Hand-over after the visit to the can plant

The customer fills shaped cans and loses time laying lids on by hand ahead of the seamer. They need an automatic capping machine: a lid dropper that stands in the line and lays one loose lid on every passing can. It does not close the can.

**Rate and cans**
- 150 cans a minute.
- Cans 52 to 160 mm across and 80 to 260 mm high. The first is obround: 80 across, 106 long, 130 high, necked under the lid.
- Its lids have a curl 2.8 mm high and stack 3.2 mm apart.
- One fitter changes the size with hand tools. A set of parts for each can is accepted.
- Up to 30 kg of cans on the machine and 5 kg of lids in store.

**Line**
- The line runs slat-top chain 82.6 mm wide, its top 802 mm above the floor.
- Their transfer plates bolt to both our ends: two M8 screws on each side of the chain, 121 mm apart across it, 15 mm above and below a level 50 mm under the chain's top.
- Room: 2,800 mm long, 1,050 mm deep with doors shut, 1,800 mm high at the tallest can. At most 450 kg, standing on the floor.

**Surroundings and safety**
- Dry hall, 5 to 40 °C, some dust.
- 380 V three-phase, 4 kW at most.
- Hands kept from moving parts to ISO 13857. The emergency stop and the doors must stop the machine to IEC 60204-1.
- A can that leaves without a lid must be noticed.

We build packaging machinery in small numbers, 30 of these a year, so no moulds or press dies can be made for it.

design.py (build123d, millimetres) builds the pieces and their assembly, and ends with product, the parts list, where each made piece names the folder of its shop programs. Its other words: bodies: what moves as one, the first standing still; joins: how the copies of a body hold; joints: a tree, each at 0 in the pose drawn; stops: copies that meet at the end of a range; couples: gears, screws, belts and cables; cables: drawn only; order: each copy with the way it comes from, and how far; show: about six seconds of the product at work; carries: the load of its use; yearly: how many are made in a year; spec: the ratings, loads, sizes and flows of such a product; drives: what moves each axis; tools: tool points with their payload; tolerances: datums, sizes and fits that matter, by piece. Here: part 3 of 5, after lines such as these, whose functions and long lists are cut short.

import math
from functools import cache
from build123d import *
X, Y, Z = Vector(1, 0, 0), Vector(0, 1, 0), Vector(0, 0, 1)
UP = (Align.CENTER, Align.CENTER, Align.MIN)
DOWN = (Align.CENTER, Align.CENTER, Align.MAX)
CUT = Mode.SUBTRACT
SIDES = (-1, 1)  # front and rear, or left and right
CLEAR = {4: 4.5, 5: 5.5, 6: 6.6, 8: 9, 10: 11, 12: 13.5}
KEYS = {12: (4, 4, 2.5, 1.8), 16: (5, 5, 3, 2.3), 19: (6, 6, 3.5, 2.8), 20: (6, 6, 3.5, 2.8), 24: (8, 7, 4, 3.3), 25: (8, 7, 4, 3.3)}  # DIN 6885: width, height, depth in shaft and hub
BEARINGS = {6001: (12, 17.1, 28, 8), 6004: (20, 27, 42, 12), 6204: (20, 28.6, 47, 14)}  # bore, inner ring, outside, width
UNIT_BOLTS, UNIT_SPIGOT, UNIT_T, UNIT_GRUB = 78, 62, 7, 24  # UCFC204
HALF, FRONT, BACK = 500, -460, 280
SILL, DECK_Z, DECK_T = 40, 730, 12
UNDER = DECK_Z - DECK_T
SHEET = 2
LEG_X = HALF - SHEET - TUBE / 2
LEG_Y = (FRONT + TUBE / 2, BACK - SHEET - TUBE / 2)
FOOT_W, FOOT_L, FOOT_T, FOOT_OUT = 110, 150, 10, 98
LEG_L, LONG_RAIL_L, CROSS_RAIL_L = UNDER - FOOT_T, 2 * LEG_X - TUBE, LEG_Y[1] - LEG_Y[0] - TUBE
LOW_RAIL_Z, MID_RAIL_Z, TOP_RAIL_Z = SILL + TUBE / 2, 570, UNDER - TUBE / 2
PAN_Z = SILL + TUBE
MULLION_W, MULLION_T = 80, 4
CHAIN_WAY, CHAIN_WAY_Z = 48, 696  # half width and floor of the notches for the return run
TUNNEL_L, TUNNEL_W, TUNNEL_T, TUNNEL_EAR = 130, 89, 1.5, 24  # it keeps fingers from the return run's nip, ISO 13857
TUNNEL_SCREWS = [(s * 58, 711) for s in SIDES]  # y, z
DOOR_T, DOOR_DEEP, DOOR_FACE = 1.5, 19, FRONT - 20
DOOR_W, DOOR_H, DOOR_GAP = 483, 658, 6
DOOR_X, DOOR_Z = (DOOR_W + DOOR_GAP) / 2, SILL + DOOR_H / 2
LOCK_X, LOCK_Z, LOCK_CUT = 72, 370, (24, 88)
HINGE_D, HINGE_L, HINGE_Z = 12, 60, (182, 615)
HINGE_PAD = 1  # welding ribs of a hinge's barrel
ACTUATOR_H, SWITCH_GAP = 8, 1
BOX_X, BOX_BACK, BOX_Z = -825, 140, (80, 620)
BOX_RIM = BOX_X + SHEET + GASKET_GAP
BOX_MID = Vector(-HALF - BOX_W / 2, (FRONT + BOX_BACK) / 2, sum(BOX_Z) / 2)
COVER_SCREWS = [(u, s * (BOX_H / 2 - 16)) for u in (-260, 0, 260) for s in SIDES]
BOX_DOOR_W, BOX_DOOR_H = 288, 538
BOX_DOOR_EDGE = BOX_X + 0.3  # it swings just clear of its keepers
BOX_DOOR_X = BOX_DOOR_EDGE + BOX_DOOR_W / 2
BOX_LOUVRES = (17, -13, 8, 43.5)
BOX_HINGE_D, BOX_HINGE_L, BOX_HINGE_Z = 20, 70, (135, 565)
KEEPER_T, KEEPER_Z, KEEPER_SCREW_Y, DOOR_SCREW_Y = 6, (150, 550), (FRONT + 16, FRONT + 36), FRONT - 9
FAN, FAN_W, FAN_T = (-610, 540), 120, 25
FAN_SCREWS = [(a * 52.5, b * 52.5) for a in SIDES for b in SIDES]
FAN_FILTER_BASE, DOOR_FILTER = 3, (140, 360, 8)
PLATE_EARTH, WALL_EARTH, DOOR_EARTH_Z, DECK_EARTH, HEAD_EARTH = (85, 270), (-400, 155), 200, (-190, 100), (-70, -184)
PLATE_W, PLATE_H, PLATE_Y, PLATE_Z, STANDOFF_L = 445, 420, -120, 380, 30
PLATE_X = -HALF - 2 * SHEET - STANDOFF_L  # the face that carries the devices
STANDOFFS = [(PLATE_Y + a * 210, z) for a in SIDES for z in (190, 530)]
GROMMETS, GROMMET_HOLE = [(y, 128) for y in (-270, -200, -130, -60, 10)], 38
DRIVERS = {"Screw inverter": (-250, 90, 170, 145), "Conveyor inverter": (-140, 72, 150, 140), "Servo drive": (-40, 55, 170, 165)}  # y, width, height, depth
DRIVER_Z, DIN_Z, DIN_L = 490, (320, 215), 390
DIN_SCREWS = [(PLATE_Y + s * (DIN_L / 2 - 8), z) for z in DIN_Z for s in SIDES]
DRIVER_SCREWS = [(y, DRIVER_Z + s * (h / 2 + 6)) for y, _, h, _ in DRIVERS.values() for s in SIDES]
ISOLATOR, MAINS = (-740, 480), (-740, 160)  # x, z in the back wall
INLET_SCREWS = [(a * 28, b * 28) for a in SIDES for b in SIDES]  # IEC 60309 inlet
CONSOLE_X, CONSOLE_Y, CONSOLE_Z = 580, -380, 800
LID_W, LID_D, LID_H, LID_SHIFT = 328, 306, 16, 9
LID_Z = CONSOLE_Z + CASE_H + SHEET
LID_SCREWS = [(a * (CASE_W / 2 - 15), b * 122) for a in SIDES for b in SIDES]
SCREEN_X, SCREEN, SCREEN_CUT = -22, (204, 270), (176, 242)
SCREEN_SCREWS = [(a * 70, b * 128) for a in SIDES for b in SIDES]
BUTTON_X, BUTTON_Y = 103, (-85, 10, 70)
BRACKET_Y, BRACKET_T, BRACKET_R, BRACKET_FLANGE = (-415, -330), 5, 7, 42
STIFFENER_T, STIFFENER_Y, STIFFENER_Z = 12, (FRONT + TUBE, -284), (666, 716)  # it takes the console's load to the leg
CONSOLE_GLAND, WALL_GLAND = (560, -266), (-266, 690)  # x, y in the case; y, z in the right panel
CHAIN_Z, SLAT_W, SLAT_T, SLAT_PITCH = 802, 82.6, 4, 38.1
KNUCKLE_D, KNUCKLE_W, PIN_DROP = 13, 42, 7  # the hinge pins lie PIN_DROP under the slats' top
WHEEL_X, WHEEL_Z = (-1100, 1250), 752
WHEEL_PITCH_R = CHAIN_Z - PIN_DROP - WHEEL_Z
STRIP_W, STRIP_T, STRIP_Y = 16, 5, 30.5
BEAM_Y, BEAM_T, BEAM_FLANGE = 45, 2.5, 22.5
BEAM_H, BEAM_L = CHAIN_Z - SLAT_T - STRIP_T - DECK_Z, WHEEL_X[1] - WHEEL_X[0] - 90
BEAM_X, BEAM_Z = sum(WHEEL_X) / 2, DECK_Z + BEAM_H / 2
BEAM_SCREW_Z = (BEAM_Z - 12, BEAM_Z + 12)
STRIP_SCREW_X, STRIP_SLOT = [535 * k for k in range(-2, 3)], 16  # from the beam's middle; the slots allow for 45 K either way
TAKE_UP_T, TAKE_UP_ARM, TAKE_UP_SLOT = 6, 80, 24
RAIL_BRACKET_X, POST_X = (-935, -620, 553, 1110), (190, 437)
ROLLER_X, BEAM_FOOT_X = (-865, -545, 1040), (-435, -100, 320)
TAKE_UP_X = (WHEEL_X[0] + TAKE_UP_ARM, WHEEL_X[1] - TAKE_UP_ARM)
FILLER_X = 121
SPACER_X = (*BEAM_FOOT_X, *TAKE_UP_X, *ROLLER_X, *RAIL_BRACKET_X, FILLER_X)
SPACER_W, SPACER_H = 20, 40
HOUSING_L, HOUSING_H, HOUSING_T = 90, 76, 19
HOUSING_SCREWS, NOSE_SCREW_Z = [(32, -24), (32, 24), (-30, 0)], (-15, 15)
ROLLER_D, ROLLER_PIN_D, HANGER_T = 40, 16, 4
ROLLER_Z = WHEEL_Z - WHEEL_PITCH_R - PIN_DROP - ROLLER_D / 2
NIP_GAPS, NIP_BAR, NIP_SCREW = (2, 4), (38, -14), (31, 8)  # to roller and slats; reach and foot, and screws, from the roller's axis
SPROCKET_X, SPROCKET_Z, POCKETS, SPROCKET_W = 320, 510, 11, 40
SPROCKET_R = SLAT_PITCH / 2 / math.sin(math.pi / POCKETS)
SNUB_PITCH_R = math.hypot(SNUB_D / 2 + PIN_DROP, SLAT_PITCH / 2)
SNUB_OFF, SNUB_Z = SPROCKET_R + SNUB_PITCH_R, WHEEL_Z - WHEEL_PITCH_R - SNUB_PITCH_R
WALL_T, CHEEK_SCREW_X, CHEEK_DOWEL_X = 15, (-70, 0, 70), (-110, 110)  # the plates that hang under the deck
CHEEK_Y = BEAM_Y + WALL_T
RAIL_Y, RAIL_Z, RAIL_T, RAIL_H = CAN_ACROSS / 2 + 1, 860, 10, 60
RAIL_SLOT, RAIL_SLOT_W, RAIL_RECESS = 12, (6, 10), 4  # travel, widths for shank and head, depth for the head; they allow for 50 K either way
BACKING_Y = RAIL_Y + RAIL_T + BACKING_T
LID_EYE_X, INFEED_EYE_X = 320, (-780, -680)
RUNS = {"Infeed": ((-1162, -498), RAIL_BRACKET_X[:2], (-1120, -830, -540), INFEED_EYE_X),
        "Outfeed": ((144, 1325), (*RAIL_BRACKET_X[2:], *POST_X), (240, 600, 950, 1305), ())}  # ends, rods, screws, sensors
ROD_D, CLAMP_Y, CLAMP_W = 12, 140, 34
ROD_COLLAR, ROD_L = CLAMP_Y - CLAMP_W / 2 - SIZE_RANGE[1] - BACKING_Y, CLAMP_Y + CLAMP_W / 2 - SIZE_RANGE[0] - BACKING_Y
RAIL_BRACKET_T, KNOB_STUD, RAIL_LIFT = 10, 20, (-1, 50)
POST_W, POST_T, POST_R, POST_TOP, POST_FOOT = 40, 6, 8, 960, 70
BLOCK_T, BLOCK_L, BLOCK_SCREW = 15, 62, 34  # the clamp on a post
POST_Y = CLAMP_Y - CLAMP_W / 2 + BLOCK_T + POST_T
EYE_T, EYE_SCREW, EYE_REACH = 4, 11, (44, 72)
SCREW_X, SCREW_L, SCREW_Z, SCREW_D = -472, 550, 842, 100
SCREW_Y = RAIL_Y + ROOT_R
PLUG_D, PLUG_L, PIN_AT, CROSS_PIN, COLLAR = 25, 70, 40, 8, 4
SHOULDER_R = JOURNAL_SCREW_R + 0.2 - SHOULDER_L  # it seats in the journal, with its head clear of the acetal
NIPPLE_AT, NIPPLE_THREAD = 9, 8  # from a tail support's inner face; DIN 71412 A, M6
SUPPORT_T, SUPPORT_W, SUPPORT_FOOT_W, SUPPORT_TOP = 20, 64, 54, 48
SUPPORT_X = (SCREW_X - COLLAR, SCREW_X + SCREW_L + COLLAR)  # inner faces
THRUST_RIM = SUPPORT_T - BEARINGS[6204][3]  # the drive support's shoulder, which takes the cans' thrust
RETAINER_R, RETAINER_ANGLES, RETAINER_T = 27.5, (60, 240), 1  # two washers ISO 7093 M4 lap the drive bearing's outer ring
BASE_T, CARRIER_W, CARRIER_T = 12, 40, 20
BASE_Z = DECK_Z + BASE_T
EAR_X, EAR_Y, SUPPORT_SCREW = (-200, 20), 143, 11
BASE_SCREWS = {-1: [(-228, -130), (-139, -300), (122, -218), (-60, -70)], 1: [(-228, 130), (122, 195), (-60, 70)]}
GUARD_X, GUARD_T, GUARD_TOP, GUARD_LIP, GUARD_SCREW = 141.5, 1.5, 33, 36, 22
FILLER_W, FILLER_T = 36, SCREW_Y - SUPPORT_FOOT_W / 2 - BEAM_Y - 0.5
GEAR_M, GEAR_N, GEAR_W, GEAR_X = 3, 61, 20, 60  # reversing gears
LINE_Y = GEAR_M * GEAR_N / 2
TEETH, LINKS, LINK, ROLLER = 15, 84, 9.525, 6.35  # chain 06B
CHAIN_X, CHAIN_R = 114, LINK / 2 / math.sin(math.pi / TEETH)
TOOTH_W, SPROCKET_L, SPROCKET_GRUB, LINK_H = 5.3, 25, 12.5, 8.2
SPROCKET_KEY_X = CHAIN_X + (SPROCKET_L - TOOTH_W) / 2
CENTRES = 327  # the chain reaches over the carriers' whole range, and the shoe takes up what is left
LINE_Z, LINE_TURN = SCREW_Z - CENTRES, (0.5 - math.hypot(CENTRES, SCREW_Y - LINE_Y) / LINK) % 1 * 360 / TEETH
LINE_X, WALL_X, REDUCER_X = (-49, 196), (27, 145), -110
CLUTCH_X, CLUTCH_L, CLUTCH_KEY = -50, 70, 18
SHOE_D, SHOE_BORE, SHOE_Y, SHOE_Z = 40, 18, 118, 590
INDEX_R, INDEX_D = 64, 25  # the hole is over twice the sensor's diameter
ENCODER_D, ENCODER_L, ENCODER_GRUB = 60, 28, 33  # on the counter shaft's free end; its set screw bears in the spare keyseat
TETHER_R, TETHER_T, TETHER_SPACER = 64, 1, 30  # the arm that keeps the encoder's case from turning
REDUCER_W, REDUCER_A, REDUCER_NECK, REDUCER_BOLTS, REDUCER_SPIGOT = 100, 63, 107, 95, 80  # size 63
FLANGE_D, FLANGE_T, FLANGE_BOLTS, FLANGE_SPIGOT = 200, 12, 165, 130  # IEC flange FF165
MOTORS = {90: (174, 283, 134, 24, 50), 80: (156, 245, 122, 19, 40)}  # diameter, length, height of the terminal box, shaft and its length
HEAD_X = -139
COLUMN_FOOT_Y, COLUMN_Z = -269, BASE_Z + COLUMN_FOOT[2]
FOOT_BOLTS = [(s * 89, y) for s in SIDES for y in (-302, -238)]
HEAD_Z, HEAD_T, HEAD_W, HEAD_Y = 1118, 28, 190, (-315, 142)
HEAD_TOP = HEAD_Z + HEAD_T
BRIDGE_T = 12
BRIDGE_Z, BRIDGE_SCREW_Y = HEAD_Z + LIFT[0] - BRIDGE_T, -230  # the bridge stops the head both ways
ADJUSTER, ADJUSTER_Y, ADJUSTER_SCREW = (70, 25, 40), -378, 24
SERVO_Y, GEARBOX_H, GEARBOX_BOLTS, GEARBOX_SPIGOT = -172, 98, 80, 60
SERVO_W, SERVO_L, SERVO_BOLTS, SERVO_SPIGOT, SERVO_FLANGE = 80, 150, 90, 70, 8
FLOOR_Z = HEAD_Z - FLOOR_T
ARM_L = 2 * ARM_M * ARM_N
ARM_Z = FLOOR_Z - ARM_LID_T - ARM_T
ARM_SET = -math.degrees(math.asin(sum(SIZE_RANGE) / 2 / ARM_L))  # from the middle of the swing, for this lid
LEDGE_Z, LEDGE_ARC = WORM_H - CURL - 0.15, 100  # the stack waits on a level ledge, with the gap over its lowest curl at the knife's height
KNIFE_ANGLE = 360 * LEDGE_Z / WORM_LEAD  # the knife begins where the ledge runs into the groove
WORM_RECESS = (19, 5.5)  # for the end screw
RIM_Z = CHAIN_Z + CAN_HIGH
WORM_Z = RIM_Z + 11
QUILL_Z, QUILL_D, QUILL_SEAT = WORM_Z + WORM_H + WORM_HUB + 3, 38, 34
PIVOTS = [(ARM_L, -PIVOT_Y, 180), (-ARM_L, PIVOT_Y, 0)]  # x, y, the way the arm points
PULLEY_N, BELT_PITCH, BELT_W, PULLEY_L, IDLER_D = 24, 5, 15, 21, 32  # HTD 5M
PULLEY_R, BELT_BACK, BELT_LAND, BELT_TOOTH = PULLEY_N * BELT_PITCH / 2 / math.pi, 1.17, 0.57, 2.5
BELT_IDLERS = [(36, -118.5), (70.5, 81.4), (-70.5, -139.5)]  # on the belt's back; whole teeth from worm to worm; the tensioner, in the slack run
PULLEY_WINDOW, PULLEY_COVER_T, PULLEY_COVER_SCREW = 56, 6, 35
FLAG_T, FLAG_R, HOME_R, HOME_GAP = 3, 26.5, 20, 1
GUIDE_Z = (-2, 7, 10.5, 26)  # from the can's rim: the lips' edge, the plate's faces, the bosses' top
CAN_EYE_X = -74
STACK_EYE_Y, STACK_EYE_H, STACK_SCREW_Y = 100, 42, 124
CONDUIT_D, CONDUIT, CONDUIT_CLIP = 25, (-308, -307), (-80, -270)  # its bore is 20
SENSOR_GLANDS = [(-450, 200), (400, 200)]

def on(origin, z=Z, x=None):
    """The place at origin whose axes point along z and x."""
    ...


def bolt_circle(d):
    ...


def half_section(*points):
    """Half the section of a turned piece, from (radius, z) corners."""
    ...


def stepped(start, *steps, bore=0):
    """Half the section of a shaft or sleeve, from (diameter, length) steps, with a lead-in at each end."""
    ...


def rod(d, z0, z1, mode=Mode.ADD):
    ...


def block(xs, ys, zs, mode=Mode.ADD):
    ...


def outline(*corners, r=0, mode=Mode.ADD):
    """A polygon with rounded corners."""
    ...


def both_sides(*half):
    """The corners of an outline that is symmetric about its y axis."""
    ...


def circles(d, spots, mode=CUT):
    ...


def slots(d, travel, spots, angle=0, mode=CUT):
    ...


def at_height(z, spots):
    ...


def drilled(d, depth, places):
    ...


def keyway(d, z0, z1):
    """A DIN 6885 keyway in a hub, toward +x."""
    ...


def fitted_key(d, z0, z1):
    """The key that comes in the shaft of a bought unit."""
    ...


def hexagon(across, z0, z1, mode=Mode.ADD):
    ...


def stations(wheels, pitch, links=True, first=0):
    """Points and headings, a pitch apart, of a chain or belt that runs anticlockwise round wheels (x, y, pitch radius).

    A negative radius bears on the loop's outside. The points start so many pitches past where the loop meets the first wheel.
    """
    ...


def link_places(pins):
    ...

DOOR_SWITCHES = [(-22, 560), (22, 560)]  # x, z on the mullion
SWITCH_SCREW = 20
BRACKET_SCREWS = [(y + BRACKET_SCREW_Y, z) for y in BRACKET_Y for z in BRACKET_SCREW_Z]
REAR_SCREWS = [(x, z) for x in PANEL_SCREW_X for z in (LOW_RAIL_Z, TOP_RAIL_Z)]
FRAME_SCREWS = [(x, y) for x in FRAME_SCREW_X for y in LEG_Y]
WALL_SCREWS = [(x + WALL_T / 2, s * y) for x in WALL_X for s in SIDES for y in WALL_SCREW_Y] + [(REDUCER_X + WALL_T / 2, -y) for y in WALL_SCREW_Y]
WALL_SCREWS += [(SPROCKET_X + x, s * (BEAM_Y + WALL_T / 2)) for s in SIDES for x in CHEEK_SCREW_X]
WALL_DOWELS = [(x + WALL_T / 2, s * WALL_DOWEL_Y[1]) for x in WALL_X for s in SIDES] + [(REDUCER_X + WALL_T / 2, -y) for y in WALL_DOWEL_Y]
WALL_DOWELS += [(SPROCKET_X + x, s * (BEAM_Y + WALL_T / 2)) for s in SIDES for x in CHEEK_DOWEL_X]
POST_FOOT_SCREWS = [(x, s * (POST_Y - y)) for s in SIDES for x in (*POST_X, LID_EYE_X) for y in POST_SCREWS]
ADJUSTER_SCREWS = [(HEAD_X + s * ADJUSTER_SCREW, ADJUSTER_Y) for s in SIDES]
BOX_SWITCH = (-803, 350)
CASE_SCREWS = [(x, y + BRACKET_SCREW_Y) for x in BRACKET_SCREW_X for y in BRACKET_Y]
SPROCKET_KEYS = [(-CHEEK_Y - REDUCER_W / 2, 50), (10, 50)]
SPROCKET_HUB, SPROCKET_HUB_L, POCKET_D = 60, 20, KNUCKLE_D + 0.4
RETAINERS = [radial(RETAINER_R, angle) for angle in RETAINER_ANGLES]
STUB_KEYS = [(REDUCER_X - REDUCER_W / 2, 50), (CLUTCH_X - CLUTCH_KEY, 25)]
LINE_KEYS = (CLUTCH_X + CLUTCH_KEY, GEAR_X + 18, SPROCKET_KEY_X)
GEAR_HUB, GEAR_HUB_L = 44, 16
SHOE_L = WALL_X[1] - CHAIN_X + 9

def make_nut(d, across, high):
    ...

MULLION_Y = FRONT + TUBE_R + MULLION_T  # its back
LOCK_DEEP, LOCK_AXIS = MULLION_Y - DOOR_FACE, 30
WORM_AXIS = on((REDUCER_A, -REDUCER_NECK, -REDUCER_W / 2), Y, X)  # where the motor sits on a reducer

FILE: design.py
def make_reducer_worm(frame):
    _, _, _, shaft, out = MOTORS[frame]
    with BuildPart() as worm:
        rod(35, 5, 15)
        rod(38, 15, REDUCER_NECK + 59.8)
        rod(shaft, 5, out + 1, CUT)
        keyway(shaft, 5, out + 1)
    return worm.part


CLUTCH_GRUBS = [(25, -27), (20, 27)]  # bore, place


def make_overload_clutch():
    with BuildPart() as clutch:
        revolve(stepped(-CLUTCH_L / 2, (48, 18), (78, 26), (64, 10), (44, 16)))
        for d, z0, z1 in ((25, -CLUTCH_L / 2, -1), (20, 1, CLUTCH_L / 2)):
            rod(d, z0, z1, CUT)
            keyway(d, z0, z1)
        drilled(6, 24, [on((0, 24, z), Y) for _, z in CLUTCH_GRUBS])
    return clutch.part


def make_sprocket():
    """06B; a tooth gap and the keyway point along +x."""
    with BuildPart() as sprocket:
        with BuildSketch(Plane.XY.offset(-TOOTH_W / 2)):
            Circle(CHAIN_R + 1.9)
            with PolarLocations(CHAIN_R, TEETH):
                Circle(0.52 * ROLLER, mode=CUT)
                outline((-1.2, -3), (3, -4.9), (3, 4.9), (-1.2, 3), mode=CUT)
        extrude(amount=TOOTH_W)
        rod(34, 0, SPROCKET_L - TOOTH_W / 2)
        rod(20, -TOOTH_W, SPROCKET_L, CUT)
        keyway(20, -TOOTH_W, SPROCKET_L)
        drilled(6, 17, [on((0, 17, SPROCKET_GRUB), Y)])
    return sprocket.part


def make_roller_chain():
    """About the line shaft, x up and y outward; the shoe bears on the slack run."""
    shoe = SHOE_Z - LINE_Z, SHOE_Y - LINE_Y, -(SHOE_D + LINK_H) / 2 - 0.1
    lean = math.atan2(LINE_Y - SCREW_Y, CENTRES)
    pins = [p for p, _ in stations([(CENTRES, SCREW_Y - LINE_Y, CHAIN_R), shoe, (0, 0, CHAIN_R)], LINK, first=TEETH * lean / math.tau)]
    with BuildPart() as chain:
        with BuildSketch(Plane.XY.offset(2.9), Plane.XY.offset(-5.7)):
            circles(LINK_H, pins, Mode.ADD)
            with Locations(*link_places(pins)):
                Rectangle(LINK, 6.5)
        extrude(amount=2.8)
        with Locations(*pins):
            Cylinder(ROLLER / 2, 5.8)
    return chain.part


def make_slat_chain():
    """In its own plane, x along the conveyor and y up."""
    wheels = [(SPROCKET_X, SPROCKET_Z, SPROCKET_R), (SPROCKET_X + SNUB_OFF, SNUB_Z, -SNUB_PITCH_R), (WHEEL_X[1], WHEEL_Z, WHEEL_PITCH_R),
              (WHEEL_X[0], WHEEL_Z, WHEEL_PITCH_R), (SPROCKET_X - SNUB_OFF, SNUB_Z, -SNUB_PITCH_R)]
    pins = [p for p, _ in stations(wheels, SLAT_PITCH)]
    with BuildPart() as slat:
        block((1.5 - SLAT_PITCH / 2, SLAT_PITCH / 2 - 1.5), (-PIN_DROP, SLAT_T - PIN_DROP), (-SLAT_W / 2, SLAT_W / 2))
    with BuildPart() as chain:
        with Locations(*pins):
            Cylinder(KNUCKLE_D / 2, KNUCKLE_W)
        with Locations(*link_places(pins)):
            add(slat.part, clean=False)
    return chain.part


@cache
def belt_stations():
    plain = IDLER_D / 2 + BELT_TOOTH
    wheels = [(0, SERVO_Y, PULLEY_R), (*BELT_IDLERS[0], -IDLER_D / 2 - BELT_BACK), (*PIVOTS[0][:2], PULLEY_R),
              (*BELT_IDLERS[1], plain), (*PIVOTS[1][:2], PULLEY_R), (*BELT_IDLERS[2], plain)]
    return stations(wheels, BELT_PITCH, links=False)


def pulley_turn(x, y, near):
    """The angle, next to near, at which a pulley's grooves take the belt's teeth."""
    tooth = min((p - Vector(x, y) for p, _ in belt_stations()), key=lambda v: v.length)
    return near + math.remainder(math.degrees(math.atan2(tooth.Y, tooth.X)) - near, 360 / PULLEY_N)


def make_timing_belt():
    tooth = [(-1.4, BELT_LAND), (-0.7, BELT_TOOTH), (0.7, BELT_TOOTH), (1.4, BELT_LAND)]
    back = [(-BELT_PITCH / 4, -BELT_BACK), (BELT_PITCH / 4, -BELT_BACK)]
    outer, inner = [Wire.make_polygon([p + Vector(c).rotate(Axis.Z, heading) for p, heading in belt_stations() for c in corners]) for corners in (back, tooth)]
    with BuildPart() as belt:
        extrude(Face(outer, [inner]), amount=BELT_W, dir=Z)
    return belt.part


def make_pulley(bore):
    """The worms' pulleys have flanges; the one on the gearbox has none, so that it slips into the belt. A groove and the keyway point along +x."""
    r = PULLEY_R - BELT_LAND - 0.05
    with BuildPart() as pulley:
        with BuildSketch(Plane.XY.offset(2.5)):
            Circle(r)
            with PolarLocations(r, PULLEY_N):
                outline((-2.1, -1), (0.2, -1.75), (0.2, 1.75), (-2.1, 1), mode=CUT)
        extrude(amount=17)
        if bore == 12:
            rod(42, 1, 2.5)
            rod(42, 19.5, PULLEY_L)
            rod(17, 0, 1)
            drilled(5, r + 1, [on((0, r + 1, 11), Y)])
        rod(bore, 0, PULLEY_L, CUT)
        keyway(bore, 0, PULLEY_L)
    return pulley.part


def make_idler_sleeve():
    with BuildPart() as sleeve:
        revolve(stepped(0, (18, 1.8), (14, 17.4), (18, 1.8)))
        rod(8, 0, PULLEY_L, CUT)
    return sleeve.part


def make_idler_roller():
    with BuildPart() as roller:
        revolve(stepped(2, (IDLER_D, 17), bore=14.1))
    return roller.part


def chamfered_square(width, corner, z0, z1):
    with BuildSketch(Plane.XY.offset(z0)) as plan:
        Rectangle(width, width)
        chamfer(plan.vertices(), corner)
    extrude(plan.sketch, amount=z1 - z0)


def make_gearbox_housing():
    with BuildPart() as housing:
        chamfered_square(100, 8, 0, 14)
        chamfered_square(94, 14, 14, 66)
        chamfered_square(102, 8, 66, GEARBOX_H)
        rod(GEARBOX_SPIGOT - 0.03, -3, 0)
        rod(20.2, -3, 10, CUT)
        rod(60.4, 9.8, 50.6, CUT)
        rod(40.2, 50, 60.2, CUT)
        rod(36.2, 50, GEARBOX_H, CUT)
        rod(SERVO_SPIGOT + 0.05, GEARBOX_H - 4, GEARBOX_H, CUT)
        drilled(6, 13, [on(p, -Z) for p in bolt_circle(GEARBOX_BOLTS)])
        drilled(6, 14, at_height(GEARBOX_H, bolt_circle(SERVO_BOLTS)))
        drilled(12, 8, [on((0, -47, 38), -Y)])
    return housing.part


def make_grease_nipple():
    with BuildPart() as nipple:
        revolve(half_section((0, -5.5), (3, -5.5), (3, 3), (2, 5), (2, 6), (3.25, 7.5), (1.5, 10), (0, 10)))
        hexagon(7, 0, 3)
    return nipple.part


def make_gearbox_plug():
    with BuildPart() as plug:
        rod(19, 0, 3)
        rod(12, -8, 0)
        hexagon(6, 0, 3, CUT)
    return plug.part


def make_gearbox_carrier():
    with BuildPart() as carrier:
        rod(60, 10, 50)
        rod(20, 19.5 - HEAD_T, 10)
        rod(16, -HEAD_T, 10)
        fitted_key(16, 0.5 - HEAD_T, 19 - HEAD_T)
        drilled(5, 12.5, [on((0, 0, -HEAD_T), -Z)])  # DIN 332 M5
    return carrier.part


def make_gearbox_sun():
    with BuildPart() as sun:
        rod(40, 50.2, 60)
        rod(36, 60, GEARBOX_H - 5)
        rod(19, GEARBOX_H - 36, GEARBOX_H, CUT)
        keyway(19, GEARBOX_H - 36, GEARBOX_H)
    return sun.part


SERVO_PLUGS = (62, 100, 132)  # motor, thermal switch, encoder


def make_servo_stator():
    with BuildPart() as servo:
        chamfered_square(SERVO_W, 3, 0, SERVO_L - 10)
        chamfered_square(SERVO_W + 1, 5, SERVO_L - 10, SERVO_L)  # encoder cap
        with GridLocations(SERVO_W, SERVO_W, 2, 2):
            block((-15, 15), (-15, 15), (SERVO_FLANGE, SERVO_L), CUT)  # room for the screws
        with GridLocations(14, SERVO_W, 3, 2):
            block((-2, 2), (-1, 1), (18, SERVO_L - 22), CUT)  # cooling flutes
        for z in SERVO_PLUGS:
            block((SERVO_W / 2, SERVO_W / 2 + 20), (-12, 12), (z - 10, z + 10))
        rod(SERVO_SPIGOT, -3, 0)
        rod(19.2, -3, SERVO_L - 15, CUT)
        rod(41, 19.8, 100.2, CUT)
        drilled(CLEAR[6], SERVO_FLANGE, at_height(SERVO_FLANGE, bolt_circle(SERVO_BOLTS)))
    return servo.part


def make_servo_rotor():
    with BuildPart() as rotor:
        rod(19, -35, SERVO_L - 16)
        rod(40, 20, 100)
        fitted_key(19, -32, -8)
    return rotor.part


def make_height_screw():
    """Tr20x4, from the column's foot; its hexagon stands above the bridge."""
    top = BRIDGE_Z - COLUMN_Z
    with BuildPart() as screw:
        revolve(stepped(-9, (12, 12), (20, top - 6.2), (12, BRIDGE_T + 4)))
        hexagon(10, top + BRIDGE_T, top + BRIDGE_T + 16)
    return screw.part


# ---------------------------------------------------------------- electrics

MODULES = {"Breaker": (35, 0, 54, 85, 72), "Contactor": (-20, 0, 45, 78, 88), "Safety relay": (-105, 0, 22.5, 100, 115),
           "Power supply": (-142, 0, 40, 110, 113), "PLC": (-232, 0, 130, 90, 76), "Terminal row": (-120, 1, 340, 48, 45)}  # y, rail, width, height, depth


def make_driver(name):
    _, w, h, deep = DRIVERS[name]
    with BuildPart() as driver:
        Box(w, h + 24, 3, align=UP)
        Box(w, h, deep, align=UP)
        with GridLocations(10, 0, int(w / 10) - 1, 1):
            block((-3, 3), (-h, h), (6, 38), CUT)  # heat sink
        block((-w / 3, w / 3), (h / 8, h / 2.6), (deep - 1, deep), CUT)  # keypad
        drilled(CLEAR[4], 3, [Pos(0, s * (h / 2 + 6), 3) for s in SIDES])
    return driver.part


def make_din_rail():
    """EN 60715, 35 x 7.5."""
    with BuildPart() as rail:
        with BuildSketch(Plane.YZ):
            outline(*both_sides((13.5, 0), (13.5, 6.5), (17.5, 6.5), (17.5, 7.5), (12.5, 7.5), (12.5, 1)))
        extrude(amount=DIN_L / 2, both=True)
        drilled(CLEAR[4], 1, [Pos(y - PLATE_Y, 0, 1) for y, _ in DIN_SCREWS[:2]])
    return rail.part


def make_module(name):
    """A device that clips onto a 35 mm rail."""
    _, _, w, h, deep = MODULES[name]
    with BuildPart() as module:
        with BuildSketch(Plane.YZ):
            outline(*both_sides((h / 2, 3), (h / 2, 0.7 * deep), (h / 4, 0.7 * deep), (h / 4, deep)))
            outline(*both_sides((15, 0), (15, 6.5), (17.5, 6.5), (17.5, 7.5)), mode=CUT)
        extrude(amount=w / 2, both=True)
    return module.part


def make_standoff():
    return make_nut(8, 17, STANDOFF_L)


def make_touch_panel():
    with BuildPart() as panel:
        with BuildSketch():
            RectangleRounded(*SCREEN, 6)
        extrude(amount=7)
        Box(SCREEN_CUT[0] - 0.4, SCREEN_CUT[1] - 0.4, 34, align=DOWN)
        with Locations((0, 0, 7)):
            Box(SCREEN[0] - 14, SCREEN[1] - 14, 1, align=DOWN, mode=CUT)
        drilled(4, 5.5, [on((x, y, 0), -Z) for x, y in SCREEN_SCREWS])
    return panel.part


def make_touch_glass():
    with BuildPart() as glass:
        with Locations((0, 0, 7)):
            Box(SCREEN[0] - 16.5, SCREEN[1] - 16.5, 1, align=DOWN)
    return glass.part


def operator_body():
    """What lies in and behind a 22 mm panel hole."""
    rod(22, -14, 0)
    block((-7.5, 7.5), (-7.5, 7.5), (-46, -14))


def make_stop_button():
    with BuildPart() as button:
        rod(40, 16, 32)
        fillet(button.edges().sort_by(Axis.Z)[-1], 9)
        rod(18, 10, 16)
        rod(29.5, 0, 10)
        operator_body()
    return button.part


def make_push_button():
    with BuildPart() as button:
        rod(29.5, 0, 11)
        rod(23, 11, 14)
        operator_body()
    return button.part


def make_isolator():
    with BuildPart() as switch:
        Box(64, 64, 6, align=UP)
        rod(44, 6, 16)
        Box(12, 50, 32, align=UP)
        operator_body()
    return switch.part

def make_mains_inlet():
    with BuildPart() as inlet:
        with BuildSketch():
            RectangleRounded(70, 70, 6)
            circles(CLEAR[4], INLET_SCREWS)
        extrude(amount=4)
        rod(44, -30, 0)
        rod(56, 4, 46)
        rod(50, 9, 46, CUT)
        with PolarLocations(15, 5):
            rod(5, 9, 40)
    return inlet.part


def make_fan_frame():
    with BuildPart() as frame:
        with BuildSketch():
            RectangleRounded(FAN_W, FAN_W, 6)
            circles(115.6, [(0, 0)])
            circles(4.3, FAN_SCREWS)
        extrude(amount=FAN_T)
        with PolarLocations(0, 2, 0, 180):
            Box(FAN_W, 5, 3.4, align=UP)
        rod(42, 0, 3.4)
        rod(8, 0, 16)
        rod(30, 8, 16)
    return frame.part


def make_fan_rotor():
    with BuildPart() as rotor:
        rod(42, 4, FAN_T - 1)
        with Locations((0, 0, 14)), PolarLocations(37, 7):
            Box(37, 26, 1.5, rotation=(35, 0, 0))
        rod(8.1, 4, 8, CUT)
        rod(31, 7.9, 16.1, CUT)
    return rotor.part


def make_fan_filter():
    with BuildPart() as cassette:
        with BuildSketch():
            RectangleRounded(FAN_W + 4, FAN_W + 4, 6)
            circles(CLEAR[4], FAN_SCREWS)
        extrude(amount=10)
        drilled(9, 10 - FAN_FILTER_BASE, at_height(10, FAN_SCREWS))
        with Locations((0, 0, 10)), GridLocations(0, 12, 1, 8):
            Box(92, 8, 2, align=DOWN, mode=CUT)  # the mat lies behind this grille
    return cassette.part


def make_door_filter():
    w, h, t = DOOR_FILTER
    with BuildPart() as frame:
        Box(w, h, t, align=UP)
        with Locations((0, 0, 0), (0, 0, t)):
            Box(w - 20, h - 20, 2, mode=CUT)  # the mat lies deeper than its frame
    return frame.part


def make_earth_lug():
    with BuildPart() as lug:
        rod(10, 0, 1)
        block((0, 14), (-2.5, 2.5), (0, 1))
        block((10, 20), (-3, 3), (0, 6))
        rod(5.3, 0, 1, CUT)
    return lug.part


def make_gland(thread, bore, length=10):
    with BuildPart() as gland:
        revolve(stepped(-length, (thread, length), (thread + 2, 16), (thread - 2, 4)))
        hexagon(thread + 4, 0, 5)
        rod(bore, -length, 20, CUT)
    return gland.part


def make_grommet():
    with BuildPart() as grommet:
        revolve(stepped(-SHEET - 3, (GROMMET_HOLE + 2.5, 3), (GROMMET_HOLE, 2 * SHEET), (GROMMET_HOLE + 6, 3), bore=GROMMET_HOLE - 8))
    return grommet.part


def make_sensor(ahead, behind):
    """An M12 barrel that looks along -z, with its collar on z = 0."""
    with BuildPart() as sensor:
        rod(12, -ahead, behind)
        hexagon(17, 0, 4)
    return sensor.part


def make_encoder_case():
    """It rides on its hub; the tether arm points along +x."""
    with BuildPart() as case:
        with BuildSketch():
            slots(16, TETHER_R, [(TETHER_R / 2, 0)], mode=Mode.ADD)
            slots(CLEAR[6], 2, [(TETHER_R, 0)])
        extrude(amount=TETHER_T)
        rod(ENCODER_D, 0, ENCODER_L)
        rod(25.1, 0, ENCODER_L, CUT)
    return case.part


def make_encoder_hub():
    with BuildPart() as hub:
        revolve(stepped(0, (25, ENCODER_L + 0.2), (34, 10), bore=20))
        drilled(4, 17, [on((17, 0, ENCODER_GRUB), X)])
    return hub.part


CLIP_REACH = 30


def make_conduit_clip():
    with BuildPart() as clip:
        block((-CLIP_REACH, 7), (-7, 7), (0, 2))
        with Locations((-CLIP_REACH, 0)):
            rod(CONDUIT_D + 6, 0, 12)
            rod(CONDUIT_D + 1, 0, 12, CUT)
        rod(CLEAR[5], 0, 2, CUT)
    return clip.part


def make_cable_tie():
    with BuildPart() as tie:
        rod(22.6, -2.4, 2.4)
        block((9, 16), (-4, 4), (-4, 4))
        rod(20, -4, 4, CUT)
    return tie.part


# ---------------------------------------------------------------- where the copies lie

def facing_front(x, y, z):
    return on((x, y, z), -Y, X)


def facing_right(x, y, z):
    return on((x, y, z), X, Y)


def facing_left(x, y, z):
    return on((x, y, z), -X, -Y)


def outward(xs, y, zs, way=1):
    """Mirrored places on both sides of the conveyor, the front ones first."""
    return [on((x, s * y, z), Y * (s * way)) for s in SIDES for x in xs for z in zs]


def within(frames, *places):
    return [frame * place for frame in frames for place in places]


def lifted(z):
    return Pos(0, 0, z)


HINGE_X, HINGE_Y = DOOR_X + DOOR_W / 2 + HINGE_D / 2 + HINGE_PAD, FRONT - HINGE_D / 2 - HINGE_PAD
BOX_HINGE = (BOX_DOOR_X + BOX_DOOR_W / 2 + BOX_HINGE_D / 2 + HINGE_PAD, FRONT - BOX_HINGE_D / 2 - HINGE_PAD)
ROD_X = (*RAIL_BRACKET_X, *POST_X)
EYE_PLACES = [*[on((LID_EYE_X, s * POST_Y, RIM_Z), Y * s) for s in SIDES], *[on((x, BACKING_Y + EYE_T, RAIL_Z - EYE_REACH[0]), Y) for x in INFEED_EYE_X]]  # on the posts, on the rail
INDEX_EYE = on((WALL_X[0], INDEX_R - LINE_Y, LINE_Z), -X)
STACK_EYE = on((HEAD_X, STACK_EYE_Y + EYE_T, HEAD_TOP + STACK_EYE_H), Y)
WALL_GLANDS = [on((HALF, *WALL_GLAND), X), on((*CONSOLE_GLAND, CONSOLE_Z), -Z)]
INLET, FAN_PLACE = on((MAINS[0], BOX_BACK, MAINS[1]), Y), facing_front(FAN[0], BOX_BACK - SHEET, FAN[1])
STUDS = [on((PLATE_X, *PLATE_EARTH), -X, -Z), on((-HALF - SHEET, *WALL_EARTH), -X, Y), on((BOX_DOOR_EDGE + BOX_DOOR_W - DOOR_T, DOOR_SCREW_Y, DOOR_EARTH_Z), -X, Z)]
EARTHS = [*STUDS, on((*DECK_EARTH, UNDER), -Z, -X), on((HEAD_X + HEAD_EARTH[0], HEAD_EARTH[1], HEAD_TOP), Z, -Y)]  # back plate, box and cabinet, box door, deck, head
STRIP_SCREWS = [(BEAM_X + x, s * STRIP_Y) for s in SIDES for x in STRIP_SCREW_X]
SHOES = [on((WALL_X[1], s * SHOE_Y, SHOE_Z), -X) for s in SIDES]
OPERATORS = [*[Pos(CONSOLE_X + BUTTON_X, CONSOLE_Y + y, LID_Z) for y in BUTTON_Y], on((ISOLATOR[0], BOX_BACK, ISOLATOR[1]), Y)]
CENTRE_DRIVE = on((SPROCKET_X, 0, SPROCKET_Z), Y, X)
SNUB_X = [SPROCKET_X + s * SNUB_OFF for s in SIDES]
LINES = [on((0, s * LINE_Y, LINE_Z), X, -Y) * Rot(0, 0, s * LINE_TURN + teeth * 360 / GEAR_N) for s, teeth in zip(SIDES, (0, 2))]  # the gears mesh two teeth on, which puts the screws in phase
ENCODER_X = WALL_X[0] - TETHER_SPACER
ENCODER, ENCODER_HUB = facing_left(ENCODER_X, LINE_Y, LINE_Z), LINES[1] * on((0, 0, ENCODER_X), -Z)
SCREWS = [on((0, s * SCREW_Y, SCREW_Z), X, Y * -s) for s in SIDES]
REDUCERS = [facing_right(REDUCER_X, -LINE_Y, LINE_Z), on((SPROCKET_X, -CHEEK_Y, SPROCKET_Z), Y, -X)]
MOTOR_PLACES = within(REDUCERS, WORM_AXIS)
UNITS = [*[on((x, s * LINE_Y, LINE_Z), X * way, Z) for x, way in ((WALL_X[0], -1), (WALL_X[1] + WALL_T, 1)) for s in SIDES], on((SPROCKET_X, CHEEK_Y, SPROCKET_Z), Y, Z)]
JOURNALS = [on((x, s * SCREW_Y, SCREW_Z), X * way, Y * -s) for s in SIDES for x, way in zip(SUPPORT_X, SIDES)]
JOURNAL_BEARINGS = [place * lifted(z) for place, z in zip(JOURNALS, 2 * (0, THRUST_RIM))]
DRIVE_SUPPORTS = [facing_right(SUPPORT_X[1] + SUPPORT_T, s * SCREW_Y, SCREW_Z) for s in SIDES]
END_HOUSINGS = [on((x, s * (BEAM_Y + TAKE_UP_T), WHEEL_Z), Y * -s, X * -e) for s in SIDES for x, e in zip(WHEEL_X, SIDES)]
COLUMN = [Pos(HEAD_X, 0, 0)]
GEARBOX = Pos(HEAD_X, SERVO_Y, HEAD_TOP)
ARMS = [Location((HEAD_X + x, y, 0), (0, 0, turn + ARM_SET)) for x, y, turn in PIVOTS]
ARM_BEARINGS = within(ARMS, lifted(HEAD_Z - BEARINGS[6001][3]), lifted(ARM_Z), Pos(ARM_L, 0, ARM_Z), Pos(ARM_L, 0, QUILL_Z))
# At home the middle of each worm's ledge lies under the stack, and the flag over its sensor.
WORM_TURNS = [pulley_turn(x, y, turn - 90 - KNIFE_ANGLE - LEDGE_ARC / 2) - turn - ARM_SET for x, y, turn in PIVOTS]
PIVOT_SHAFTS, SPINDLES = [[arm * Location((x, 0, 0), (0, 0, turn)) for arm, turn in zip(ARMS, WORM_TURNS)] for x in (0, ARM_L)]
GEARED = [shaft for pair in zip(PIVOT_SHAFTS, SPINDLES) for shaft in pair]
DRIVE_PULLEY = Location((HEAD_X, SERVO_Y, HEAD_Z), (0, 0, pulley_turn(0, SERVO_Y, 90)))
FLAG = DRIVE_PULLEY * lifted(2.5 - FLAG_T)
SHAFT_ENDS = [*within(SPINDLES, on((0, 0, WORM_Z + WORM_RECESS[1]), -Z)), FLAG * on((0, 0, 0), -Z)]
HOME_EYE, CAN_EYE = on((HEAD_X, SERVO_Y - HOME_R, FLOOR_Z - PULLEY_COVER_T), -Z), Pos(HEAD_X + CAN_EYE_X, 0, RIM_Z + GUIDE_Z[3])
ACTUATORS = [on((x, DOOR_FACE + DOOR_T, z), Y) for x, z in (*DOOR_SWITCHES, BOX_SWITCH)]
SWITCH_FACE = DOOR_FACE + DOOR_T + ACTUATOR_H + SWITCH_GAP

PLACES = {
    # cabinet
    "Foot": [on((a * (HALF - FOOT_W / 2), y + b * FOOT_OUT, 0), Z, X * -b) for y, b in ((FRONT, -1), (BACK, 1)) for a in SIDES],
    "Leg": [on((a * LEG_X, y, FOOT_T + LEG_L / 2), Z, X * -a) for y in LEG_Y for a in SIDES],
    "Bottom rail": [facing_right(0, y, LOW_RAIL_Z) for y in LEG_Y],
    "Top rail": [facing_right(0, y, TOP_RAIL_Z) for y in LEG_Y],
    "Cross rail": [on((a * LEG_X, sum(LEG_Y) / 2, z), Y, X * -a) for z in (LOW_RAIL_Z, MID_RAIL_Z) for a in SIDES],
    "Floor pan": [lifted(PAN_Z)],
    "Mullion": [facing_front(0, MULLION_Y, 0)],
    "Left panel": [facing_right(-HALF, 0, 0)],
    "Right panel": [facing_right(HALF - SHEET, 0, 0)],
    "Console stiffener": [facing_right(HALF - SHEET - STIFFENER_T, 0, 0)],
    "Nip tunnel": [Pos(HALF, 0, CHAIN_WAY_Z)],
    "Tunnel screw": [on((HALF + TUNNEL_T, y, z), X) for y, z in TUNNEL_SCREWS],
    "Tunnel nut": [on((HALF - SHEET, y, z), -X) for y, z in TUNNEL_SCREWS],
    "Rivet nut": [*at_height(UNDER, FRAME_SCREWS), *[on((x, BACK - SHEET, z), Y) for x, z in REAR_SCREWS]],
    "Rear panel": [facing_front(0, BACK, 0)],
    "Panel screw": [on((x, BACK, z), Y) for x, z in REAR_SCREWS],
    "Deck": [lifted(UNDER)],
    "Deck screw": at_height(DECK_Z, FRAME_SCREWS),
    "Left door": [facing_front(-DOOR_X, DOOR_FACE + DOOR_T, DOOR_Z)],
    "Door lip": [facing_front(-DOOR_GAP / 2, DOOR_FACE + DOOR_DEEP + SHEET + 0.5, LOCK_Z)],
    "Right door": [facing_front(DOOR_X, DOOR_FACE + DOOR_T, DOOR_Z)],
    "Hinge pin": [on((s * HINGE_X, HINGE_Y, z), Z, Y) for s in SIDES for z in HINGE_Z],
    "Hinge cap": [on((s * HINGE_X, HINGE_Y, z), Z, X * -s) for s in SIDES for z in HINGE_Z],
    "Lock case": [facing_front(LOCK_X, DOOR_FACE, LOCK_Z)],
    "Lock handle": [facing_front(LOCK_X, DOOR_FACE, LOCK_Z + LOCK_AXIS)],
    "Lock cam": [facing_front(LOCK_X, DOOR_FACE, LOCK_Z + LOCK_AXIS)],
    "Door switch": [facing_front(x, MULLION_Y - MULLION_T, z) for x, z in DOOR_SWITCHES],
    "Box door switch": [facing_front(BOX_SWITCH[0], FRONT, BOX_SWITCH[1])],
    "Switch screw": [facing_front(x, y - 4, z + s * SWITCH_SCREW) for (x, z), y in zip([*DOOR_SWITCHES, BOX_SWITCH], (MULLION_Y - MULLION_T, MULLION_Y - MULLION_T, FRONT)) for s in SIDES],
    "Door actuator": ACTUATORS,
    "Actuator stud": within(ACTUATORS, *[Pos(0, s * SWITCH_SCREW, -DOOR_T) for s in SIDES]),
    "Actuator nut": within(ACTUATORS, *[Pos(0, s * SWITCH_SCREW, 4) for s in SIDES]),
    # side box and electrics
    "Box shell": [facing_left(-HALF, BOX_MID.Y, BOX_MID.Z)],
    "Box front": [facing_front(0, FRONT + SHEET, 0)],
    "Box back": [facing_front(0, BOX_BACK, 0)],
    "Box cover": [facing_left(BOX_X + SHEET, BOX_MID.Y, BOX_MID.Z)],
    "Cover gasket": [facing_right(BOX_X + SHEET, BOX_MID.Y, BOX_MID.Z)],
    "Cover screw": within([facing_left(BOX_X, BOX_MID.Y, BOX_MID.Z)], *at_height(0, COVER_SCREWS)),
    "Clinch nut": [*within([facing_left(BOX_RIM + SHEET, BOX_MID.Y, BOX_MID.Z)], *[on((u, v, 0), -Z) for u, v in COVER_SCREWS]),
                   *[on((CONSOLE_X + x, CONSOLE_Y + y, LID_Z - 2 * SHEET), -Z) for x, y in LID_SCREWS], *[on((BOX_DOOR_EDGE + DOOR_T, DOOR_SCREW_Y, z), X) for z in KEEPER_Z]],
    "Small clinch nut": [*[on((PLATE_X + SHEET, y, z), X) for y, z in DIN_SCREWS + DRIVER_SCREWS], *[on((BOX_X + SHEET, y, z), X) for z in KEEPER_Z for y in KEEPER_SCREW_Y],
                         *within([INLET], *[on((x, y, -SHEET), -Z) for x, y in INLET_SCREWS]), *[on((BOX_SWITCH[0], FRONT + SHEET, BOX_SWITCH[1] + s * SWITCH_SCREW), Y) for s in SIDES]],
    "Box door": [facing_front(BOX_DOOR_X, DOOR_FACE + DOOR_T, BOX_MID.Z)],
    "Door gasket": [facing_front(BOX_DOOR_X, FRONT, BOX_MID.Z)],
    "Door filter": [on((BOX_DOOR_X + BOX_LOUVRES[0], DOOR_FACE + DOOR_T, BOX_MID.Z + BOX_LOUVRES[1]), Y)],
    "Box hinge pin": [on((*BOX_HINGE, z), Z, Y) for z in BOX_HINGE_Z],
    "Box hinge cap": [on((*BOX_HINGE, z), Z, -X) for z in BOX_HINGE_Z],
    "Door keeper": [on((BOX_X - KEEPER_T, 0, z), X, Y) for z in KEEPER_Z],
    "Keeper screw": [on((BOX_X - KEEPER_T, y, z), -X) for z in KEEPER_Z for y in KEEPER_SCREW_Y],
    "Door screw": [on((BOX_X - KEEPER_T, DOOR_SCREW_Y, z), -X) for z in KEEPER_Z],
    "Fan frame": [FAN_PLACE],
    "Fan rotor": [FAN_PLACE],
    "Fan filter": [FAN_PLACE * on((0, 0, -SHEET), -Z)],
    "Fan screw": within([FAN_PLACE], *[on((x, y, -SHEET - FAN_FILTER_BASE), -Z) for x, y in FAN_SCREWS]),
    "Fan nut": within([FAN_PLACE], *at_height(FAN_T, FAN_SCREWS)),
    "Standoff": [on((-HALF - SHEET, y, z), -X) for y, z in STANDOFFS],
    "Box screw": [on((SHEET - HALF, y, z), X) for y, z in STANDOFFS],
    "Back plate": [facing_left(PLATE_X + SHEET, BOX_MID.Y, BOX_MID.Z)],
    "Back plate screw": [on((PLATE_X, y, z), -X) for y, z in STANDOFFS],
    **{name: [facing_left(PLATE_X, y, DRIVER_Z)] for name, (y, *_) in DRIVERS.items()},
    "DIN rail": [facing_left(PLATE_X, PLATE_Y, z) for z in DIN_Z],
    "Device screw": [on((PLATE_X - t, y, z), -X) for t, spots in ((1, DIN_SCREWS), (3, DRIVER_SCREWS)) for y, z in spots],
    **{name: [facing_left(PLATE_X, y - k * (w + 1), DIN_Z[rail]) for k in range(2 if name == "Contactor" else 1)] for name, (y, rail, w, *_) in MODULES.items()},
    "Earth stud": [stud * on((0, 0, -t), -Z) for stud, t in zip(STUDS, (SHEET, 2 * SHEET, DOOR_T))],
    "Earth lug": EARTHS,
    "Earth lock washer": within(EARTHS, lifted(1)),
    "Earth nut": within(STUDS, lifted(1.6)),
    "Earth screw": within(EARTHS[3:], lifted(1.6)),
    "Mains inlet": [INLET],
    "Inlet screw": within([INLET], *at_height(4, INLET_SCREWS)),
    "Grommet": [on((-HALF, y, z), X) for y, z in GROMMETS],
    "Isolator": OPERATORS[3:],
    "Cable gland": [*WALL_GLANDS, *at_height(DECK_Z, SENSOR_GLANDS)],
    "Gland nut": within(WALL_GLANDS, on((0, 0, -SHEET), -Z)),
    "Conduit bush": at_height(DECK_Z, [CONDUIT]),
    "Bush nut": [on((*CONDUIT, UNDER), -Z)],
    # console
    "Console bracket": [facing_front(0, y + BRACKET_T, 0) for y in BRACKET_Y],
    "Console screw": [on((HALF + BRACKET_T, y, z), X) for y, z in BRACKET_SCREWS],
    "Case screw": at_height(CONSOLE_Z + SHEET, CASE_SCREWS),
    "Console case": [Pos(CONSOLE_X, CONSOLE_Y, CONSOLE_Z)],
    "Console lid": [Pos(CONSOLE_X + LID_SHIFT, CONSOLE_Y, LID_Z - SHEET)],
    "Console lid screw": [Pos(CONSOLE_X + x, CONSOLE_Y + y, LID_Z) for x, y in LID_SCREWS],
    "Touch panel": [Pos(CONSOLE_X + SCREEN_X, CONSOLE_Y, LID_Z)],
    "Touch glass": [Pos(CONSOLE_X + SCREEN_X, CONSOLE_Y, LID_Z)],
    "Screen screw": [on((CONSOLE_X + SCREEN_X + x, CONSOLE_Y + y, LID_Z - SHEET), -Z) for x, y in SCREEN_SCREWS],
    "Emergency stop": OPERATORS[:1],
    "Push button": OPERATORS[1:3],
    "Panel nut": within(OPERATORS, on((0, 0, -SHEET), -Z)),
    # conveyor
    "Beam channel": outward([BEAM_X], BEAM_Y, [BEAM_Z], -1),
    "Beam spacer": [facing_front(x, 0, BEAM_Z) for x in SPACER_X],
    "Beam screw": outward(BEAM_FOOT_X, BEAM_Y, BEAM_SCREW_Z),
    "Beam sleeve": [Pos(x, 0, DECK_Z) for x in BEAM_FOOT_X],
    "Beam bolt": [Pos(x, 0, BEAM_Z + SPACER_H / 2) for x in BEAM_FOOT_X],
    "Wear strip": [facing_right(BEAM_X, s * STRIP_Y, CHAIN_Z - SLAT_T - STRIP_T / 2) for s in SIDES],
    "Strip screw": at_height(CHAIN_Z - SLAT_T - 0.5, STRIP_SCREWS),
    "Strip nut": [on((x, y, DECK_Z + BEAM_H - BEAM_T), -Z) for x, y in STRIP_SCREWS],
    "Take-up plate": [on((x, s * (BEAM_Y + TAKE_UP_T / 2), WHEEL_Z), Y * e, X * -e) for s in SIDES for x, e in zip(WHEEL_X, SIDES)],
    "Take-up screw": outward(TAKE_UP_X, BEAM_Y + TAKE_UP_T, BEAM_SCREW_Z),
    "End housing": END_HOUSINGS,
    "Housing screw": within(END_HOUSINGS, *[on((x, y, -HOUSING_T), -Z) for x, y in HOUSING_SCREWS]),
    "Nose screw": within(END_HOUSINGS, *[on((-HOUSING_L / 2, z, -HOUSING_T / 2), -X) for z in NOSE_SCREW_Z]),
    "End bearing outer": outward(WHEEL_X, BEAM_Y + TAKE_UP_T, [WHEEL_Z]),
    "End bearing inner": outward(WHEEL_X, BEAM_Y + TAKE_UP_T, [WHEEL_Z]),
    "End shaft": [on((x, 0, WHEEL_Z), Y) for x in WHEEL_X],
    "End wheel": [on((x, 0, WHEEL_Z), Y) for x in WHEEL_X],
    "Roller hanger": [facing_front(x, s * (BEAM_Y + HANGER_T / 2), ROLLER_Z) for s in SIDES for x in ROLLER_X],
    "Hanger screw": outward(ROLLER_X, BEAM_Y + HANGER_T, BEAM_SCREW_Z),
    "Roller screw": outward(ROLLER_X, BEAM_Y + HANGER_T, [ROLLER_Z]),
    "Return roller": [on((x, 0, ROLLER_Z), Y) for x in ROLLER_X],
    "Nip bar": [facing_front(x, 0, ROLLER_Z) for x in ROLLER_X],
    "Nip screw": outward([x + NIP_SCREW[0] for x in ROLLER_X], BEAM_Y + HANGER_T, [ROLLER_Z + s * NIP_SCREW[1] for s in SIDES]),
    "Snub roller": [on((x, 0, SNUB_Z), Y) for x in SNUB_X],
    "Roller pin": [on((x, 0, z), Y) for xs, z in ((ROLLER_X, ROLLER_Z), (SNUB_X, SNUB_Z)) for x in xs],
    "Snub screw": outward(SNUB_X, CHEEK_Y, [SNUB_Z]),
    "Front cheek": [facing_front(SPROCKET_X, -BEAM_Y, SPROCKET_Z)],
    "Rear cheek": [facing_front(SPROCKET_X, CHEEK_Y, SPROCKET_Z)],
    "Sprocket shaft": [CENTRE_DRIVE],
    "Chain sprocket": [CENTRE_DRIVE],
    "Sprocket set screw": [CENTRE_DRIVE * on((0, 12.5 + 16, (SPROCKET_W + SPROCKET_HUB_L) / 2), Y)],
    "Slat chain": [facing_front(0, 0, 0)],
    # drives under the deck
    "Wall screw": at_height(DECK_Z, WALL_SCREWS),
    "Wall dowel": at_height(UNDER - DECK_T, WALL_DOWELS),
    "Screw reducer": REDUCERS[:1],
    "Screw reducer wheel": [LINES[0] * lifted(REDUCER_X)],
    "Screw reducer worm": MOTOR_PLACES[:1],
    "Screw motor": MOTOR_PLACES[:1],
    "Screw motor rotor": MOTOR_PLACES[:1],
    "Conveyor reducer": REDUCERS[1:],
    "Conveyor reducer wheel": [CENTRE_DRIVE * lifted(-CHEEK_Y)],
    "Conveyor reducer worm": MOTOR_PLACES[1:],
    "Conveyor motor": MOTOR_PLACES[1:],
    "Conveyor motor rotor": MOTOR_PLACES[1:],
    "Motor screw": within(MOTOR_PLACES, *at_height(FLANGE_T, bolt_circle(FLANGE_BOLTS))),
    "Motor nut": within(MOTOR_PLACES, *[on(p - Z * FLANGE_T, -Z) for p in bolt_circle(FLANGE_BOLTS)]),
    "Reducer screw": within(REDUCERS, *at_height(WALL_T, bolt_circle(REDUCER_BOLTS))),
    "Drive key": [LINES[0] * lifted(STUB_KEYS[0][0]), *[CENTRE_DRIVE * lifted(y) for y, _ in SPROCKET_KEYS]],
    "Reducer hanger": REDUCERS[:1],
    "Shaft hanger": [facing_left(WALL_X[0] + WALL_T, 0, LINE_Z), facing_right(WALL_X[1], 0, LINE_Z)],
    "Bearing unit": UNITS,
    "Bearing unit ring": UNITS,
    "Unit screw": within(UNITS, *at_height(UNIT_T, bolt_circle(UNIT_BOLTS))),
    "Unit set screw": within(UNITS, on((-16, 0, UNIT_GRUB), -X)),
    "Stub shaft": LINES[:1],
    "Clutch key": [LINES[0] * lifted(STUB_KEYS[1][0])],
    "Overload clutch": [LINES[0] * lifted(CLUTCH_X)],
    "Clutch set screw": [LINES[0] * on((0, d / 2 + 10, CLUTCH_X + z), Y) for d, z in CLUTCH_GRUBS],
    "Line shaft": LINES,
    "Shaft key": [*within(LINES[:1], *map(lifted, LINE_KEYS)), *within(LINES[1:], *map(lifted, LINE_KEYS[1:])), *within(SCREWS, lifted(SPROCKET_KEY_X))],
    "Reversing gear": within(LINES, lifted(GEAR_X)),
    "Sprocket": within(LINES + SCREWS, lifted(CHAIN_X)),
    "Gear set screw": within(LINES, on((0, GEAR_HUB / 2, GEAR_X + GEAR_W + GEAR_HUB_L / 2), Y)),
    "Hub set screw": within(LINES + SCREWS, on((0, 16, CHAIN_X + SPROCKET_GRUB), Y)),
    "Roller chain": [on((CHAIN_X, s * LINE_Y, LINE_Z), X * -s, Z) for s in SIDES],
    "Chain shoe": SHOES,
    "Shoe sleeve": SHOES,
    "Shoe washer": within(SHOES, lifted(SHOE_L), on((0, 0, -WALL_T), -Z)),
    "Shoe bolt": within(SHOES, lifted(SHOE_L + 2.5)),
    "Shoe nut": within(SHOES, on((0, 0, -WALL_T - 2.5), -Z)),
    "Index sensor": [INDEX_EYE],
    "Encoder case": [ENCODER],
    "Encoder hub": [ENCODER_HUB],
    "Encoder set screw": [ENCODER_HUB * on((20 / 2 - KEYS[20][2] + 10, 0, ENCODER_GRUB), X)],
    "Tether spacer": [ENCODER * Pos(TETHER_R, 0, -TETHER_SPACER)],
    "Tether screw": [ENCODER * Pos(TETHER_R, 0, TETHER_T)],
    # timing screws
    "Front base": [lifted(DECK_Z)],
    "Rear base": [lifted(DECK_Z)],
    "Base screw": at_height(BASE_Z, BASE_SCREWS[-1] + BASE_SCREWS[1]),
    "Screw carrier": [on((0, s * SCREW_Y, BASE_Z + CARRIER_T / 2), Z * s) for s in SIDES],
    "Carrier washer": [Pos(x, s * EAR_Y, BASE_Z + CARRIER_T) for s in SIDES for x in EAR_X],
    "Carrier bolt": [Pos(x, s * EAR_Y, BASE_Z + CARRIER_T + 2) for s in SIDES for x in EAR_X],
    "Tail support": [facing_right(SUPPORT_X[0], s * SCREW_Y, SCREW_Z) for s in SIDES],
    "Grease nipple": [Pos(SUPPORT_X[0] - NIPPLE_AT, s * SCREW_Y, SCREW_Z + SUPPORT_TOP) for s in SIDES],
    "Drive support": DRIVE_SUPPORTS,
    "Retaining washer": within(DRIVE_SUPPORTS, *at_height(0, RETAINERS)),
    "Retaining screw": within(DRIVE_SUPPORTS, *at_height(RETAINER_T, RETAINERS)),
    "Support screw": [on((x + way * SUPPORT_T, s * SCREW_Y + a * SUPPORT_SCREW, BASE_Z + CARRIER_T / 2), X * way) for s in SIDES for x, way in zip(SUPPORT_X, SIDES) for a in SIDES],
    "Journal bearing outer": JOURNAL_BEARINGS,
    "Journal bearing inner": JOURNAL_BEARINGS,
    "Front timing screw": [on((SCREW_X, -SCREW_Y, SCREW_Z), X, Y)],
    "Rear timing screw": [on((SCREW_X, SCREW_Y, SCREW_Z), X, -Y)],
    "Tail journal": JOURNALS[::2],
    "Drive journal": JOURNALS[1::2],
    "Journal circlip": within(JOURNALS[1::2], lifted(SUPPORT_T)),
    "Cross pin": within(JOURNALS[::2], on((-35, 0, -COLLAR - PIN_AT), X)),
    "Journal screw": within(JOURNALS[1::2], on((SHOULDER_R, 0, -COLLAR - PIN_AT), X)),
    "Front guard": [facing_left(GUARD_X, -SCREW_Y, SCREW_Z)],
    "Rear guard": [facing_left(GUARD_X, SCREW_Y, SCREW_Z)],
    "Guard screw": outward([SUPPORT_X[1] + SUPPORT_T / 2], SCREW_Y + SUPPORT_W / 2 + GUARD_T, [SCREW_Z + s * GUARD_SCREW for s in SIDES]),
    "Guard filler": [on((FILLER_X, s * BEAM_Y, DECK_Z), Y * s, X * -s) for s in SIDES],
    "Filler screw": outward([FILLER_X], BEAM_Y + FILLER_T, BEAM_SCREW_Z),
    # guide rails
    "Rail bracket": [on((x, 0, 0), Z, X * s) for s in SIDES for x in RAIL_BRACKET_X],
    "Bracket screw": outward(RAIL_BRACKET_X, BEAM_Y + RAIL_BRACKET_T, BEAM_SCREW_Z),
    "Star knob": [Pos(x, s * CLAMP_Y, RAIL_Z + ROD_D / 2 + KNOB_STUD) for s in SIDES for x in RAIL_BRACKET_X],
    "Rail post": [on((x, s * POST_Y, DECK_Z), Y * -s, X * s) for s in SIDES for x in POST_X],
    "Eye post": [on((LID_EYE_X, s * POST_Y, DECK_Z), Y * -s, X * s) for s in SIDES],
    "Post screw": at_height(DECK_Z + POST_T, POST_FOOT_SCREWS),
    "Post clamp": [Pos(x, s * (POST_Y - POST_T - BLOCK_T / 2), RAIL_Z) for s in SIDES for x in POST_X],
    "Post washer": outward(POST_X, POST_Y, [RAIL_Z + BLOCK_SCREW]),
    "Post bolt": outward(POST_X, POST_Y + 4, [RAIL_Z + BLOCK_SCREW]),
    "Post set screw": [on((x + ROD_D / 2 + 16, s * (POST_Y - POST_T - BLOCK_T / 2), RAIL_Z), X) for s in SIDES for x in POST_X],
    **{f"{run} {layer}": [on((0, s * y, RAIL_Z), X, Y * s) for s in SIDES] for run in RUNS for layer, y in (("rail", RAIL_Y), ("backing", RAIL_Y + RAIL_T))},
    **{f"{run} rail screw": outward(RUNS[run][2], RAIL_Y + RAIL_RECESS, [RAIL_Z], -1) for run in RUNS},
    "Rail rod": outward(ROD_X, BACKING_Y, [RAIL_Z]),

    "Rod screw": outward(ROD_X, RAIL_Y + RAIL_T, [RAIL_Z], -1),
    "Stop washer": outward(RAIL_BRACKET_X, BACKING_Y + ROD_L, [RAIL_Z]),
    "Stop screw": outward(RAIL_BRACKET_X, BACKING_Y + ROD_L + 1.6, [RAIL_Z]),
    "Sensor bracket": [on((x, BACKING_Y + EYE_T / 2, RAIL_Z), Y) for x in INFEED_EYE_X],
    "Sensor screw": [on((x, BACKING_Y + EYE_T, RAIL_Z + a * EYE_SCREW), Y) for x in INFEED_EYE_X for a in SIDES],
    "Reflector": EYE_PLACES[:1],
    "Photo-eye": [*EYE_PLACES[1:], STACK_EYE],
    "Sensor nut": [*within(EYE_PLACES[:2], on((0, 0, -POST_T), -Z)), *within([*EYE_PLACES[2:], STACK_EYE], on((0, 0, -EYE_T), -Z)), INDEX_EYE * on((0, 0, -WALL_T), -Z)],
    # column
    "Column foot": [Pos(HEAD_X, 0, BASE_Z)],
    "Foot washer": within(COLUMN, *at_height(COLUMN_Z, FOOT_BOLTS)),
    "Foot bolt": within(COLUMN, *at_height(COLUMN_Z + 4, FOOT_BOLTS)),
    "Adjuster block": [Pos(HEAD_X, ADJUSTER_Y, DECK_Z)],
    "Block screw": at_height(DECK_Z + 16, ADJUSTER_SCREWS),
    "Adjuster bolt": [on((HEAD_X, ADJUSTER_Y - ADJUSTER[1] / 2, (BASE_Z + COLUMN_Z) / 2), -Y)],
    "Adjuster nut": [on((HEAD_X, ADJUSTER_Y + ADJUSTER[1] / 2 + 0.2, (BASE_Z + COLUMN_Z) / 2), Y)],
